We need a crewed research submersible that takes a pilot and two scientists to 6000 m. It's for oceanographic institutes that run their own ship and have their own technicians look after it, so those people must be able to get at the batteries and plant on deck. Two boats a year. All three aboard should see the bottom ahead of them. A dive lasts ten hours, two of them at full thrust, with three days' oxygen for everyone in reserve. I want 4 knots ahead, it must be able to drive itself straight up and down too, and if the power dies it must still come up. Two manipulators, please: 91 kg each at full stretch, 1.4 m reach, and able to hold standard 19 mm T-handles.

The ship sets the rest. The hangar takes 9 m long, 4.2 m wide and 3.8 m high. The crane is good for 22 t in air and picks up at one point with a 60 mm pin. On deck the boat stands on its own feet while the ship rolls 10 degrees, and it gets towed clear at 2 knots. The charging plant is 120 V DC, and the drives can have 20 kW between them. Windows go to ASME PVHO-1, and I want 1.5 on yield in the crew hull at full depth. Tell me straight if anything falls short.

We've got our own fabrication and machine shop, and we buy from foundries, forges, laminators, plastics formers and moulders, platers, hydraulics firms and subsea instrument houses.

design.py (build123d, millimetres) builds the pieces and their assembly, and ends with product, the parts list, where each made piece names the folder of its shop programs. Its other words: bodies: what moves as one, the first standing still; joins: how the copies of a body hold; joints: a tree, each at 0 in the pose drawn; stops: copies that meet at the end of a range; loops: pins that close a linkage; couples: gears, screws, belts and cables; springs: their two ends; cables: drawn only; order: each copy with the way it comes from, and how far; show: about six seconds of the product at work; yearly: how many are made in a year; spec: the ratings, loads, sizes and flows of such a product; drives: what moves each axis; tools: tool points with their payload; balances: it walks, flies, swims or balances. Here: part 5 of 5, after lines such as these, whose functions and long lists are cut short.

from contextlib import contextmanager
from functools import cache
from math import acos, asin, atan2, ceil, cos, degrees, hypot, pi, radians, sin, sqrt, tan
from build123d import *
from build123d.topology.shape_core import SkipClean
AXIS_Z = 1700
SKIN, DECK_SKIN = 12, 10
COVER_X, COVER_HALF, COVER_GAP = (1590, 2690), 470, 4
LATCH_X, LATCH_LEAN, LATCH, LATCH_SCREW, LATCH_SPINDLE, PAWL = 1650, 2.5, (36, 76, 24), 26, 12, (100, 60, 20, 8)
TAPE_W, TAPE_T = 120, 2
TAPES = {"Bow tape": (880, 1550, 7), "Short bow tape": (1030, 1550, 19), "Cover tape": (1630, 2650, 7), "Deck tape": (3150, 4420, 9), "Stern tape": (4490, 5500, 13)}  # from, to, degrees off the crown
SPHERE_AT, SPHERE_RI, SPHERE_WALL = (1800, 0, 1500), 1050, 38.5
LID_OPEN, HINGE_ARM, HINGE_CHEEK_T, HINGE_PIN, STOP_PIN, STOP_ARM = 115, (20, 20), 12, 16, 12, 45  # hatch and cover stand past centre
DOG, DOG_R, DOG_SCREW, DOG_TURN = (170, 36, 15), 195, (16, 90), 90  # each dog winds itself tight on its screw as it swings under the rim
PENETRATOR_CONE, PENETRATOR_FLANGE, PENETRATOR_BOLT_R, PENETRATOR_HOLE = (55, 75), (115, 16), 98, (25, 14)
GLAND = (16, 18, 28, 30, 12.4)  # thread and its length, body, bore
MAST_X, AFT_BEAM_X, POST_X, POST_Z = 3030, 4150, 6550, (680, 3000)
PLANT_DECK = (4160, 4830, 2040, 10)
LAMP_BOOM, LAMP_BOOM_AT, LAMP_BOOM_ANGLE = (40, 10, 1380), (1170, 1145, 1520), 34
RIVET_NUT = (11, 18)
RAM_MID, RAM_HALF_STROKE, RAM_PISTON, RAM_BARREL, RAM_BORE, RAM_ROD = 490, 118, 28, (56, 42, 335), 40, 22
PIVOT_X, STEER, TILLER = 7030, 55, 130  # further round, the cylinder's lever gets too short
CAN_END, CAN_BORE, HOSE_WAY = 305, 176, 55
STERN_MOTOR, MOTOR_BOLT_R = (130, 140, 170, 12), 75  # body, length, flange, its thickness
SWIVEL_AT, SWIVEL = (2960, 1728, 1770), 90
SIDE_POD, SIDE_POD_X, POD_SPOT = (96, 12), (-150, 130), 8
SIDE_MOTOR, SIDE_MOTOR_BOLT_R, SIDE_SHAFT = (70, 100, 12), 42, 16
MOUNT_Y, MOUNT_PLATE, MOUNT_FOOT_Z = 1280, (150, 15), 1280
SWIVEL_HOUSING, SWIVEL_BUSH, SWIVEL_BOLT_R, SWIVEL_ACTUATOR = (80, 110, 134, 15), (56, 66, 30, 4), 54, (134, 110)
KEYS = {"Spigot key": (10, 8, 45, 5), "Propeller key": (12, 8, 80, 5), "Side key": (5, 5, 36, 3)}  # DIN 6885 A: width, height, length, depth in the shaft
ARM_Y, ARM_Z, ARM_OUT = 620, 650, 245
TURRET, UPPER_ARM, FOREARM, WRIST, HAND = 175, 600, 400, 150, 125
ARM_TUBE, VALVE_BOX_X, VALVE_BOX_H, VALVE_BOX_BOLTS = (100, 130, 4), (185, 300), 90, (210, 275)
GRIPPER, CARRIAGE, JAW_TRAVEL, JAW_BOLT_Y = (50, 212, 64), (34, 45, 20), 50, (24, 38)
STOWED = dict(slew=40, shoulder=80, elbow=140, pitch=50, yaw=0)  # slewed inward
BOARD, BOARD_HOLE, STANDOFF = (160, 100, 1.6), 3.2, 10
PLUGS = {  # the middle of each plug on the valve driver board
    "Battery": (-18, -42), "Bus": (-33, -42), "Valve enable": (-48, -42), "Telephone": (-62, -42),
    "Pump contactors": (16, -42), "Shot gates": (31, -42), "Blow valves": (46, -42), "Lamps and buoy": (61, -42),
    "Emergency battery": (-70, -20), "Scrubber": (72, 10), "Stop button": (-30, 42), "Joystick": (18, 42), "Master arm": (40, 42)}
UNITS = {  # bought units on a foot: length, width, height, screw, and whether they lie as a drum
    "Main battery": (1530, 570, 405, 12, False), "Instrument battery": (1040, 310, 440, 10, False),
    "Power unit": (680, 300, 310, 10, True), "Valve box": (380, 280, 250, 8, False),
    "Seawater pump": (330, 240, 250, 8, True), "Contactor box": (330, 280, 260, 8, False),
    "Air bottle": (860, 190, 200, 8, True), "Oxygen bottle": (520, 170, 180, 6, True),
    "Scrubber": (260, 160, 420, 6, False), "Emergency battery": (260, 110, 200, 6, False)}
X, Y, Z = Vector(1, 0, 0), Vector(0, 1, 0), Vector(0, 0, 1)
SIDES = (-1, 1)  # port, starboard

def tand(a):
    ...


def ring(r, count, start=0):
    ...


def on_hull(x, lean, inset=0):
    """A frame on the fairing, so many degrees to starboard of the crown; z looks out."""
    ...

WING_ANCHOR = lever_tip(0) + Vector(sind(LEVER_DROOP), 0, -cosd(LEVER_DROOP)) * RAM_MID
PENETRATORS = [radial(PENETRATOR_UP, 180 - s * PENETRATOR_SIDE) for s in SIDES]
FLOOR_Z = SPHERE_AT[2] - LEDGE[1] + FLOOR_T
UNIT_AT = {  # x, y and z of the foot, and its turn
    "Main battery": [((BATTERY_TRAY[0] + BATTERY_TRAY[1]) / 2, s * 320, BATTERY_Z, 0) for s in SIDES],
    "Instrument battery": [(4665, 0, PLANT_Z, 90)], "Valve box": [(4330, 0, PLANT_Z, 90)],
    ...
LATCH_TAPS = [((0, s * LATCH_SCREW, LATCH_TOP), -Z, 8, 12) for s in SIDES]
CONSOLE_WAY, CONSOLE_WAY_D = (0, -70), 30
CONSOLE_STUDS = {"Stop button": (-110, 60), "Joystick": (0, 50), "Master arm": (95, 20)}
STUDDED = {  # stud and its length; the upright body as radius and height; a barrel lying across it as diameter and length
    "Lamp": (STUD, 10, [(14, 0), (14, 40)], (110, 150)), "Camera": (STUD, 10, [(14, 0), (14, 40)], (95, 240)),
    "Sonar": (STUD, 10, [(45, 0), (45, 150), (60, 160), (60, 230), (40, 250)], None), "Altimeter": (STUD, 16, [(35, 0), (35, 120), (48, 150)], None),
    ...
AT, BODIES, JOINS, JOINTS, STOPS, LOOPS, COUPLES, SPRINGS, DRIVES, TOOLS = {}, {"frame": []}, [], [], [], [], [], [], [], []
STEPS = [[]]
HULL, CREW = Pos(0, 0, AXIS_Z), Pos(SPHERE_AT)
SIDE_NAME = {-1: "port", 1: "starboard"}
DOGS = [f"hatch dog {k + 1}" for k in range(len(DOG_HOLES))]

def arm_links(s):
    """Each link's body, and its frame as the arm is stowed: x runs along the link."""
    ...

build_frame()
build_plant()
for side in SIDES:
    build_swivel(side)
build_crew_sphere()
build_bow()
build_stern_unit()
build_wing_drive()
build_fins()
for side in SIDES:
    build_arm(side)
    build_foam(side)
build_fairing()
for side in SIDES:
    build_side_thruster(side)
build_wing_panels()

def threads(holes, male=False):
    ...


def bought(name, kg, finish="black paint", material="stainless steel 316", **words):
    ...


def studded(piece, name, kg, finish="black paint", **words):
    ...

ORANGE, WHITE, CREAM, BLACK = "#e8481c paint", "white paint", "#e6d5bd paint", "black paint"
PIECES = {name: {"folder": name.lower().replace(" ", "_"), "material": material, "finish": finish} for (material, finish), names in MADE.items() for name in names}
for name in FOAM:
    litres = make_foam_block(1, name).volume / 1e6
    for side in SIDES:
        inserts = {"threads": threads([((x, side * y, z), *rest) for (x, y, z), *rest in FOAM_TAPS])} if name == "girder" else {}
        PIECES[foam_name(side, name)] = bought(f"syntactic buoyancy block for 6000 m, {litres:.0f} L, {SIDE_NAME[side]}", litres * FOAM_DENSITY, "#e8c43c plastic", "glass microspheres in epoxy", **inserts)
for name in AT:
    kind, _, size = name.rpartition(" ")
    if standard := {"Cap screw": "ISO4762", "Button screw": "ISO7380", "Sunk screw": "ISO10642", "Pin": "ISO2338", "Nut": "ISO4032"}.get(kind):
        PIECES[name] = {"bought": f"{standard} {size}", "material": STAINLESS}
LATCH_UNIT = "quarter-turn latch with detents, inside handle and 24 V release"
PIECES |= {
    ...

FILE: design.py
    "Hull gland": bought("hull feedthrough M16 with O-ring and glass-sealed conductors, 700 bar", 0.12, "stainless steel", threads=threads([((0, 0, 0), -Z, *GLAND[:2])], True)),
    "Rivet nut": bought("closed-end rivet nut M8", 0.007, "stainless steel", threads=threads([((0, 0, 0), Z, 8, RIVET_NUT[1])])),
    "Cover latch": bought(LATCH_UNIT, 0.35, "stainless steel", threads=threads(LATCH_TAPS)), "Cover pawl": bought(LATCH_UNIT, 0.3, "stainless steel"),
    "Main battery": bought("iron-nickel battery 120 V 340 Ah in an oil-filled, pressure-compensated box, with fuse", 850, "dark grey plastic", "PP"),
    "Instrument battery": bought("iron-nickel battery 24 V 760 Ah in an oil-filled, pressure-compensated box, with fuse", 380, "dark grey plastic", "PP"),
    "Emergency battery": bought("sealed emergency battery 24 V 20 Ah, with fuse", 14, "dark grey plastic", "ABS"),
    "Power unit": bought("hydraulic power unit 120 V 10 kW, 200 bar 25 L/min, with filter and compensator", 125, "#35506e paint"),
    "Valve box": bought("oil-filled manifold of 12 proportional valves with RS-485 amplifiers, 24 V 60 W, with compensator", 55, "#35506e paint"),
    "Seawater pump": bought("oil-driven seawater piston pump 650 bar, with five stop valves, strainer and relief valve", 60, "stainless steel"),
    "Contactor box": bought("oil-filled box with fuses and three contactors 120 V 125 A, coils 24 V", 35, "#35506e paint"),
    "Air bottle": bought("air bottle 20 L 400 bar in its saddle, with blow valve 24 V", 42, "#35506e paint"),
    "Oxygen bottle": bought("oxygen bottle 9 L 300 bar in its saddle, with regulator", 15, "#3a6fb0 paint"),
    "Scrubber": bought("carbon dioxide scrubber with fan 24 V 10 W", 14, "stainless steel"),
    "Shot magnet": bought("magnetic shot gate 24 V 12 W", 3.5),
    "Nickel shot": bought("nickel shot 3 mm", 105, "nickel", "nickel"),
    "Transducer": bought("underwater telephone transducer 8.8 kHz, potted", 1.6, "black rubber", "PA6"),
    "Board spacer": bought("spacer 6 x 3.2 x 10", 0.001, "white plastic", "PA6"),
    **{name: bought("parallel key DIN 6885 A {} x {} x {}".format(*size), size[0] * size[1] * size[2] * 7.5e-6, "steel") for name, size in KEYS.items()},
    **{name: bought(f"self-adhesive non-slip tape {TAPE_W} x {TAPE_T}", (x1 - x0) * 3e-4, "#2a1c1c rubber", "rubber NBR") for name, (x0, x1, _) in TAPES.items()},
    **studded("Lamp", "deep-sea lamp 120 V 250 W, 6000 m", 3), **studded("Camera", "deep-sea camera 24 V 8 W, 6000 m", 4),
    **studded("Sonar", "imaging sonar 24 V 20 W, 250 m range, 6000 m", 6), **studded("Altimeter", "echo altimeter with depth gauge 24 V 3 W, 6000 m", 1.8),
    **studded("Anode", "zinc anode", 1.4, "zinc", material="zinc"), **studded("Beacon", "VHF aerial and flasher with its own cells, 6000 m", 0.9),
    **studded("Rescue buoy", "syntactic foam rescue buoy with aramid line and release latch 24 V", 16, ORANGE, material="glass microspheres in epoxy"),
    **studded("Vent valve", "vent valve 24 V with blow inlet", 1.4, "stainless steel"),
    **studded("Ballast union", "high-pressure elbow union M20 with dip tube, 700 bar", 0.4, "stainless steel"), **studded("Ballast plug", "sealing plug M20, 700 bar", 0.1, "stainless steel"),
    **studded("Stop button", "emergency stop button in its case, 24 V", 0.15, "red plastic", material="ABS"),
    **studded("Joystick", "three-axis joystick with potentiometers", 0.5, "black plastic", material="ABS"),
    **studded("Master arm", "master arm controller with potentiometers", 1.2, "black plastic", material="ABS")}


# Supply and stop circuit
# 120 V, 170 A: two main batteries, fused, to the contactor box; from there 85 A to each power unit and 2 A to each of six lamps.
# 24 V, 12 A: instrument battery to the valve box, which is the junction box outside, and through the port penetrator to J1 of the valve driver board.
#   The emergency battery feeds J9 through a diode. Behind the board's 5 A fuse, J4 feeds the telephone and J10 the scrubber's fan.
# Oil, 200 bar, 50 L/min: both power units to the valve box. Its valves feed the stern motor, the side motors, the swivel actuators, the steering and wing
#   cylinders, the seawater pump and the two arm valve boxes; each of those feeds six rotary actuators and a gripper. Lock valves hold every joint but the propellers.
# RS-485, J2: the valve amplifiers in the three valve boxes (0.8 A a coil), and through them potentiometers, encoders, sonar, camera and altimeter;
# Switched outputs, 24 V 0.5 A, through the starboard penetrator: J5 the pump contactors, J6 the shot gates, J7 the blow valves, J8 the lamp contactor and,
#   together, the releases of rescue buoy and deck cover. The vent valves are switched by spare channels of the valve box's amplifiers.
# The stop button, J11, breaks the 24 V of both pump contactors and of the valve amplifiers' enable line, J3: the pumps stop and the valves centre.
CABLES = []
HOSE, POWER, SIGNAL, PIPE = "black rubber", "#c85a1e rubber", "#30343a rubber", "stainless steel"


def cable(d, finish, *points):
    """Straight from point to point, each corner rounded. A point is (x, y, z) on the frame, or (body, point)."""
    points = [(p[0], Vector(p[1])) if isinstance(p, tuple) and isinstance(p[0], str) else ("frame", Vector(p)) for p in points]
    legs = [b[1] - a[1] for a, b in zip(points, points[1:])]
    wanted = [0, *(4 * d * max(0.2, tand(a.get_angle(b) / 2)) for a, b in zip(legs, legs[1:])), 0]
    room = [min(1, (leg.length - 1) / (a + b or 1)) for leg, a, b in zip(legs, wanted, wanted[1:])]
    way = [(*points[0], legs[0])]
    for k, ((body, p), a, b) in enumerate(zip(points[1:], legs, legs[1:])):
        back = wanted[k + 1] * min(room[k:k + 2])
        way += [(body, p - a.normalized() * back, a), (body, p + b.normalized() * back, b)]
    way.append((*points[-1], legs[-1]))
    CABLES.append({"d": d, "finish": finish, "through": [[body, [round(v, 1) for v in p], [round(v, 3) for v in ahead.normalized()]] for body, p, ahead in way]})


def top_of(name, k=0, dx=0, dy=0):
    x, y, z, _ = UNIT_AT[name][k]
    return Vector(x + dx, y + dy, z + UNITS[name][2])


def riser(name, dx, dy, z, k=0):
    """Up from a unit's top to the height of a run."""
    p = top_of(name, k, dx, dy)
    return [p, Vector(p.X, p.Y, z)]


def forward(name, dx, dy, z, lane):
    """From a unit, forward between the ballast spheres to the mast."""
    return [*riser(name, dx, dy, z), (AFT_BEAM_X - 100, lane, z), (MAST_X + 100, lane, z)]


def to_bow(s, z, inset):
    """On from the mast, round the crew sphere, under the shelf."""
    return [(2900, s * (720 + inset), z), (2600, s * (940 + inset), z), (SPHERE_AT[0], s * (1110 + inset), z), (1260, s * (960 + inset), z)]


def through_hull(k, hole):
    """From the mast through one hole of a penetrator, down the wall and along the aisle to the board."""
    s, (u, v) = SIDES[k], ring(PENETRATOR_HOLE[0], 4)[hole]
    bore_line = [(CREW * PENETRATORS[k] * Pos(u, v, r)).position for r in (1290, 900)]
    y, low, plug = s * (188 + 14 * hole), FLOOR_Z + 70, board_plug(list(PLUGS)[4 * k + hole])
    return [*bore_line, (2420, s * (330 + 14 * hole), 1150), (2130, y, low), (1570, y, low), (1500, plug.Y, low), (plug.X, plug.Y, low), plug]


def board_plug(name):
    return (AT["Valve driver board"][0] * Pos(*PLUGS[name], BOARD[2] + 4)).position


def lay_plant():
    box = top_of("Contactor box")
    for k, s in enumerate(SIDES):
        x = 4330 + 50 * k
        cable(20, POWER, *riser("Main battery", x - UNIT_AT["Main battery"][k][0], 0, 1150 - 40 * k, k), (x, 1110, 1150 - 40 * k), (x, 1110, 1560 + 60 * k), (box.X + 50 - 100 * k, 1110, 1560 + 60 * k), (box.X + 50 - 100 * k, box.Y + 159, 1560 + 60 * k))
        cable(16, POWER, *riser("Contactor box", -90, -100 + 140 * k, 1915), *([(4440, 700, 1915), (4440, -500, 1915)] if s < 0 else []), *riser("Power unit", 0, s * 200, 1915, k)[::-1])
        for dx in (-15, 15):
            cable(20, HOSE, *riser("Valve box", 90 + dx, s * 160, 1860), *riser("Power unit", 0, -s * (200 + 2 * dx), 1860, k)[::-1])
        cable(8, SIGNAL, *riser("Valve box", -120, s * 170, 1800), (4110, s * 300, 1800), (4090, s * 1000, 1800), *riser("Air bottle", 330, 0, 1800, k)[::-1])
        fore, vent = (place * Pos(0, 0, 80) for place in AT["Vent valve"][2 * k:][:2])
        cable(8, PIPE, vent.position - X * 32, fore.position + X * 32)
        cable(8, PIPE, *riser("Air bottle", -380, 0, 1900, k), (3110, s * 1060, 1925), (2962, s * 1000, 1940), (2962, s * 470, 2040), (2962, vent.position.Y, vent.position.Z), vent.position + X * 32)
        coil = [place.position + Vector(0, -s * 18, 18) for place in (fore, vent)]
        cable(6, SIGNAL, *forward("Valve box", -40, s * 170, 1880, s * 240), (2940, coil[1].Y, 1960), (2940, coil[1].Y, coil[1].Z), coil[1] + X * 26.5)
        cable(6, SIGNAL, coil[1] - X * 26.5, coil[0] + X * 26.5)
        gate = AT["Shot magnet"][k] * Pos(0, 0, 45)
        cable(8, SIGNAL, *forward("Valve box", -120, s * 40, 1740, s * 40), (2945, s * 380, 1700), (2945, s * 400, gate.position.Z), (gate.position.X, s * 560, gate.position.Z), gate.position - Y * s * 45)
        side = AT["Transducer"][k].position
        cable(6, SIGNAL, *riser("Valve box", 60, s * 55, 2300), (side.X, s * 38, 2300), (side.X, s * 38, side.Z), side)
    cable(12, POWER, *riser("Instrument battery", -100, 120, 1940), *riser("Valve box", 120, 120, 1940)[::-1])
    cable(10, SIGNAL, *riser("Valve box", 120, 90, 1900), (4490, 560, 1900), *riser("Contactor box", -20, -130, 1900)[::-1])
    cable(16, HOSE, *riser("Valve box", 120, -110, 1900), (4490, -580, 1900), *riser("Seawater pump", 0, 110, 1900)[::-1])
    for k, place in enumerate(AT["Ballast union"]):
        end = place.position + Z * 18
        bend = [[], [(4480, -560, end.Z), (4480, 480, end.Z)], [(4840, -420, end.Z)]][k]
        cable(12, PIPE, *riser("Seawater pump", 0, -50 - 30 * k, end.Z), *bend, end + X * (24 if end.X < PLANT_DECK[0] else -24))
    meter = AT["Altimeter"][0].position - Z * 60
    cable(6, SIGNAL, *forward("Valve box", -120, 15, 1720, 15), (2950, 420, 1680), (2940, 430, 1380), (2890, 60, 640), (2890, 0, meter.Z), meter - X * 35)
    buoy = AT["Rescue buoy"][0].position + Z * 70
    cable(6, SIGNAL, *forward("Valve box", -120, -15, 1720, -15), (2930, -90, 1900), (2930, -90, buoy.Z), (2780, 0, buoy.Z), buoy + X * 110)
    under_cover = [(HULL * on_hull(x, -LATCH_LEAN, DECK_SKIN + 12)).position for x in (COVER_X[1] - 150, 2100, LATCH_X + LATCH[0] / 2)]
    cable(6, SIGNAL, *forward("Valve box", -100, -30, 1700, -30), (2930, -120, 1900), (2930, -120, 2980), (2800, -100, 2960), (2700, under_cover[0].Y, 3000), *[("deck cover", p) for p in under_cover])


def lay_cabin():
    cable(12, POWER, *forward("Instrument battery", -130, -60, 1935, -200), *through_hull(0, 0))
    for k, hole in ((0, 1), (0, 2), (0, 3), (1, 0), (1, 1), (1, 2), (1, 3)):
        cable(12, SIGNAL, *forward("Valve box", -90 + 20 * hole, SIDES[k] * 140, 1920 - 15 * hole, SIDES[k] * 200), *through_hull(k, hole))
    for k, name in enumerate(("Emergency battery", "Scrubber")):
        p, y, plug, low = top_of(name), SIDES[k] * 243, board_plug(name), FLOOR_Z + 95
        cable(8, POWER, p + Y * SIDES[k] * 60, p + Vector(0, SIDES[k] * 60, 70), (p.X, y, p.Z + 70), (p.X - 60, y, low), (1580, y, low), (1490, plug.Y, low), (plug.X, plug.Y, low), plug)
    console = AT["Console"][0]
    for k, (name, (u, v)) in enumerate(CONSOLE_STUDS.items()):
        hole, r = (CONSOLE_WAY[0] + 8 * (k - 1), CONSOLE_WAY[1]), STUDDED[name][2][0][0]
        way = [(u, v - r, 22), (u, v - r - 25, 80), (*hole, 80), (*hole, -60)]
        cable(5, SIGNAL, *[(console * Pos(p)).position for p in way], board_plug(name) + Z * 60, board_plug(name))


def lay_bow():
    for k, s in enumerate(SIDES):
        def feed(unit, n):
            start = riser(unit, -120, -150 + 20 * (n + 3 * k), 1945) + [(4480, 560, 1945)] if unit == "Contactor box" else riser(unit, -60, s * 100, 1945)
            return [*start, (AFT_BEAM_X - 100, s * (90 + 12 * n), 1945), (MAST_X + 100, s * (260 + 12 * n), 1945), *to_bow(s, 1960, 12 * n)]
        nose, beam = (AT["Lamp"][n] * Pos(-75, 0, 79) for n in (k, 2 + 2 * k))
        cable(8, POWER, *feed("Contactor box", 0), (700, s * 480, 1950), nose.position + X * 90, nose.position)
        cable(8, POWER, *feed("Contactor box", 1), beam.position + X * 90, beam.position)
        tube, end = AT["Lamp boom"][k], LAMP_BOOM[2]
        way = [(-54, 0, 300), (-54, 0, 0), (end + 60, 0, 0), (end + 60, 0, -50), (end - 16, 0, -50)]
        cable(6, POWER, *feed("Contactor box", 2), *[(tube * Pos(p)).position for p in way])
        back = (AT["Camera"][0] * Pos(-120, 0, 72) if s < 0 else AT["Sonar"][0] * Pos(-45, 0, 72)).position
        cable(8, SIGNAL, *feed("Valve box", -1), (720, s * 420, 1975), back + X * 90, back)


def lay_drives():
    pod, z = "stern unit", AXIS_Z + HOSE_WAY
    for u in (-9, 9):
        cable(16, HOSE, *riser("Valve box", 90, -30 + 2 * u, 1915), (4900, -380 + u, 1915), (5400, -420 + u, 1850), (5900, u - TILLER, z), (6800, u - TILLER, z), (6940, u - 110, z),
              (pod, (PIVOT_X + 30, u - 70, z)), (pod, (PIVOT_X + 95, u, z)), (pod, (PIVOT_X + CAN_END - STERN_MOTOR[1], u, z)))
    z = AXIS_Z + RAM_BARREL[0] / 2
    cable(10, HOSE, *riser("Valve box", 90, 30, 1915), (4900, 380, 1915), (5400, 420, 1850), (5900, TILLER, z + 11), (6500, TILLER - 3, z + 11), ("steering barrel", (6640, TILLER, z + 11)), ("steering barrel", (6720, TILLER, z + 45)), ("steering barrel", (6780, TILLER, z)))
    barrel = AT["Cylinder barrel"][1]
    cable(10, HOSE, *riser("Valve box", 30, 20, 2250), (6000, 44, 2250), (WING_ANCHOR.X + 30, 44, 2450), *[("wing barrel", (barrel * Pos(p)).position) for p in ((60, 40, 60), (80, 0, 170), (RAM_BARREL[0] / 2, 0, 190))])
    x, y, z = SWIVEL_AT
    for s in SIDES:
        pod = f"{SIDE_NAME[s]} swivel"
        for u in (-4.5, 4.5):
            cable(8, HOSE, *forward("Valve box", -30 + 2 * u, s * 70, 1800 + u, s * 70), (x, s * 250, 1800 + u), (x, s * 500, z - 60 + u), (x, s * 900, z + u), (x, s * 1120, z + u), (pod, (x, s * (y - 10), z + u)), (pod, (x + SIDE_POD_X[1] - SIDE_MOTOR[1], s * (y + 5), z + u)))
        cable(8, HOSE, *forward("Valve box", 0, s * 70, 1780, s * 55), (x, s * 200, 1780), (x, s * 500, z - 80), (x, s * 1000, z - 48), (x, s * (MOUNT_Y - SWIVEL_ACTUATOR[1]), z - 48))


def lay_arm(s):
    bodies, frames = arm_links(s)

    def on(link, x, y, z):
        """y counts outboard."""
        return bodies[link], (frames[link] * Pos(x, -s * y, z)).position

    middle, top = sum(VALVE_BOX_X) / 2, VALVE_BOX_H / 2
    cable(16, HOSE, *forward("Valve box", -120, s * 100, 1765, s * 100), (2945, s * 450, 1660), (2920, s * 480, 900), (2760, s * 600, 660), (2300, s * 790, 620), (1500, s * 790, 620), (1260, s * ARM_Y, ARM_Z),
          on(0, -170, 0, 0), on(0, -130, 120, 40), on(0, -70, 80, 150), on(1, 20, 70, 150), on(1, 60, 130, 20), on(1, 190, 130, -10), on(2, 120, 110, -30), on(2, 280, 72, 0), on(2, 450, 72, 0), on(2, UPPER_ARM + 40, 120, 0),
          on(3, 60, 130, 130), on(3, middle - 30, 30, top + 120), on(3, middle - 20, 30, top))
    back = [on(3, middle - 30, -30, top), on(3, middle - 30, -30, top + 60), on(3, 90, -105, 50), on(2, UPPER_ARM + 30, -105, 0), on(2, 490, -95, 0)]
    cable(8, HOSE, *back, on(2, 470, -60, 110), on(2, UPPER_ARM + 110, -20, 125), on(2, UPPER_ARM + 130, 0, 20), on(2, UPPER_ARM + 75, 0, 0))
    cable(8, HOSE, *back, on(2, 420, -58, 0), on(2, 240, -62, 0), on(2, 170, -100, 0), on(2, 110, -100, 0), on(2, 82, -75, 0), on(2, 80, -50, 0), on(2, 75, -40, 0))
    cable(8, HOSE, *back, on(2, 420, -58, 12), on(2, 160, -66, 12), on(2, 30, -105, 0), on(1, 60, -105, 0), on(1, -110, -90, 0), on(1, -130, 0, 0), on(1, -75, 0, 0))
    ahead = [on(3, middle + 30, 30, top), on(3, middle + 30, 30, top + 70), on(3, 330, 100, 50), on(3, FOREARM, 105, 0)]
    cable(6, HOSE, *ahead, on(4, 60, 85, 0), on(4, 75, 30, 0), on(4, 56, 14, 0))
    over = [*ahead, on(4, 70, 80, 70), on(4, WRIST - 20, 10, 95)]
    cable(6, HOSE, *over, on(5, 66, 0, 95), on(5, 72, 0, 20), on(5, 56, 0, 14))
    cable(6, HOSE, *over, on(5, HAND - 20, 0, 100), on(5, HAND, 0, 58))
    cable(6, HOSE, *over, on(5, HAND, 20, 105), on(6, 25, 50, 85), on(6, 25, 60, GRIPPER[2] / 2))


lay_plant()
lay_cabin()
lay_bow()
lay_drives()
for side in SIDES:
    lay_arm(side)


def arms(**pose):
    """A move of both arms to these angles; slew and yaw count inward."""
    return {f"{SIDE_NAME[s]} {axis}": (value - STOWED.get(axis, 0)) * (s if axis in ("slew", "yaw", "roll") else 1) for s in SIDES for axis, value in pose.items()}


def screws_turn(turns):
    return {"stern propeller": 360 * turns, "port propeller": 720 * turns, "starboard propeller": 720 * turns}


def jaws(gap):
    return {f"{side} left jaw": gap / 2 for side in SIDE_NAME.values()}


product = {
    "name": "2 deep-sea crewed submersible",
    "yearly": 2,
    "pieces": PIECES,
    "bodies": BODIES,
    "joins": JOINS,
    "joints": JOINTS,
    "stops": STOPS,
    "loops": LOOPS,
    "couples": COUPLES,
    "springs": SPRINGS,
    "drives": DRIVES,
    "tools": TOOLS,
    "balances": True,
    "cables": CABLES,
    "order": STEPS[0],
    "show": [
        {"move": {**screws_turn(2), "steering": 45, "wing": 18}, "seconds": 1},
        {"move": {**screws_turn(4), "steering": -30, "wing": 0, "port swivel": 90, "starboard swivel": 90, **arms(slew=0)}, "seconds": 1},
        {"move": {**screws_turn(5), "steering": 0, **arms(slew=0, shoulder=30, elbow=40, pitch=10, yaw=25, roll=90), **jaws(100)}, "seconds": 1.5},
        {"move": {**arms(slew=5, shoulder=15, elbow=25, pitch=20, yaw=-20, roll=0), **jaws(20)}, "seconds": 1},
        {"move": {**arms(**STOWED | {"slew": 0}), "port swivel": 0, "starboard swivel": 0, "cover latch": 90}, "seconds": 1},
        {"move": {**arms(**STOWED), "deck cover": LID_OPEN, **dict.fromkeys(DOGS, DOG_TURN)}, "seconds": 0.7},
        {"move": {"hatch": LID_OPEN}, "seconds": 0.8}],
    "spec": {"size": [7800, 3800, 3400], "grams": 18_600_000, "depth_m": 6000, "volts": 120, "watts": 20000},
}
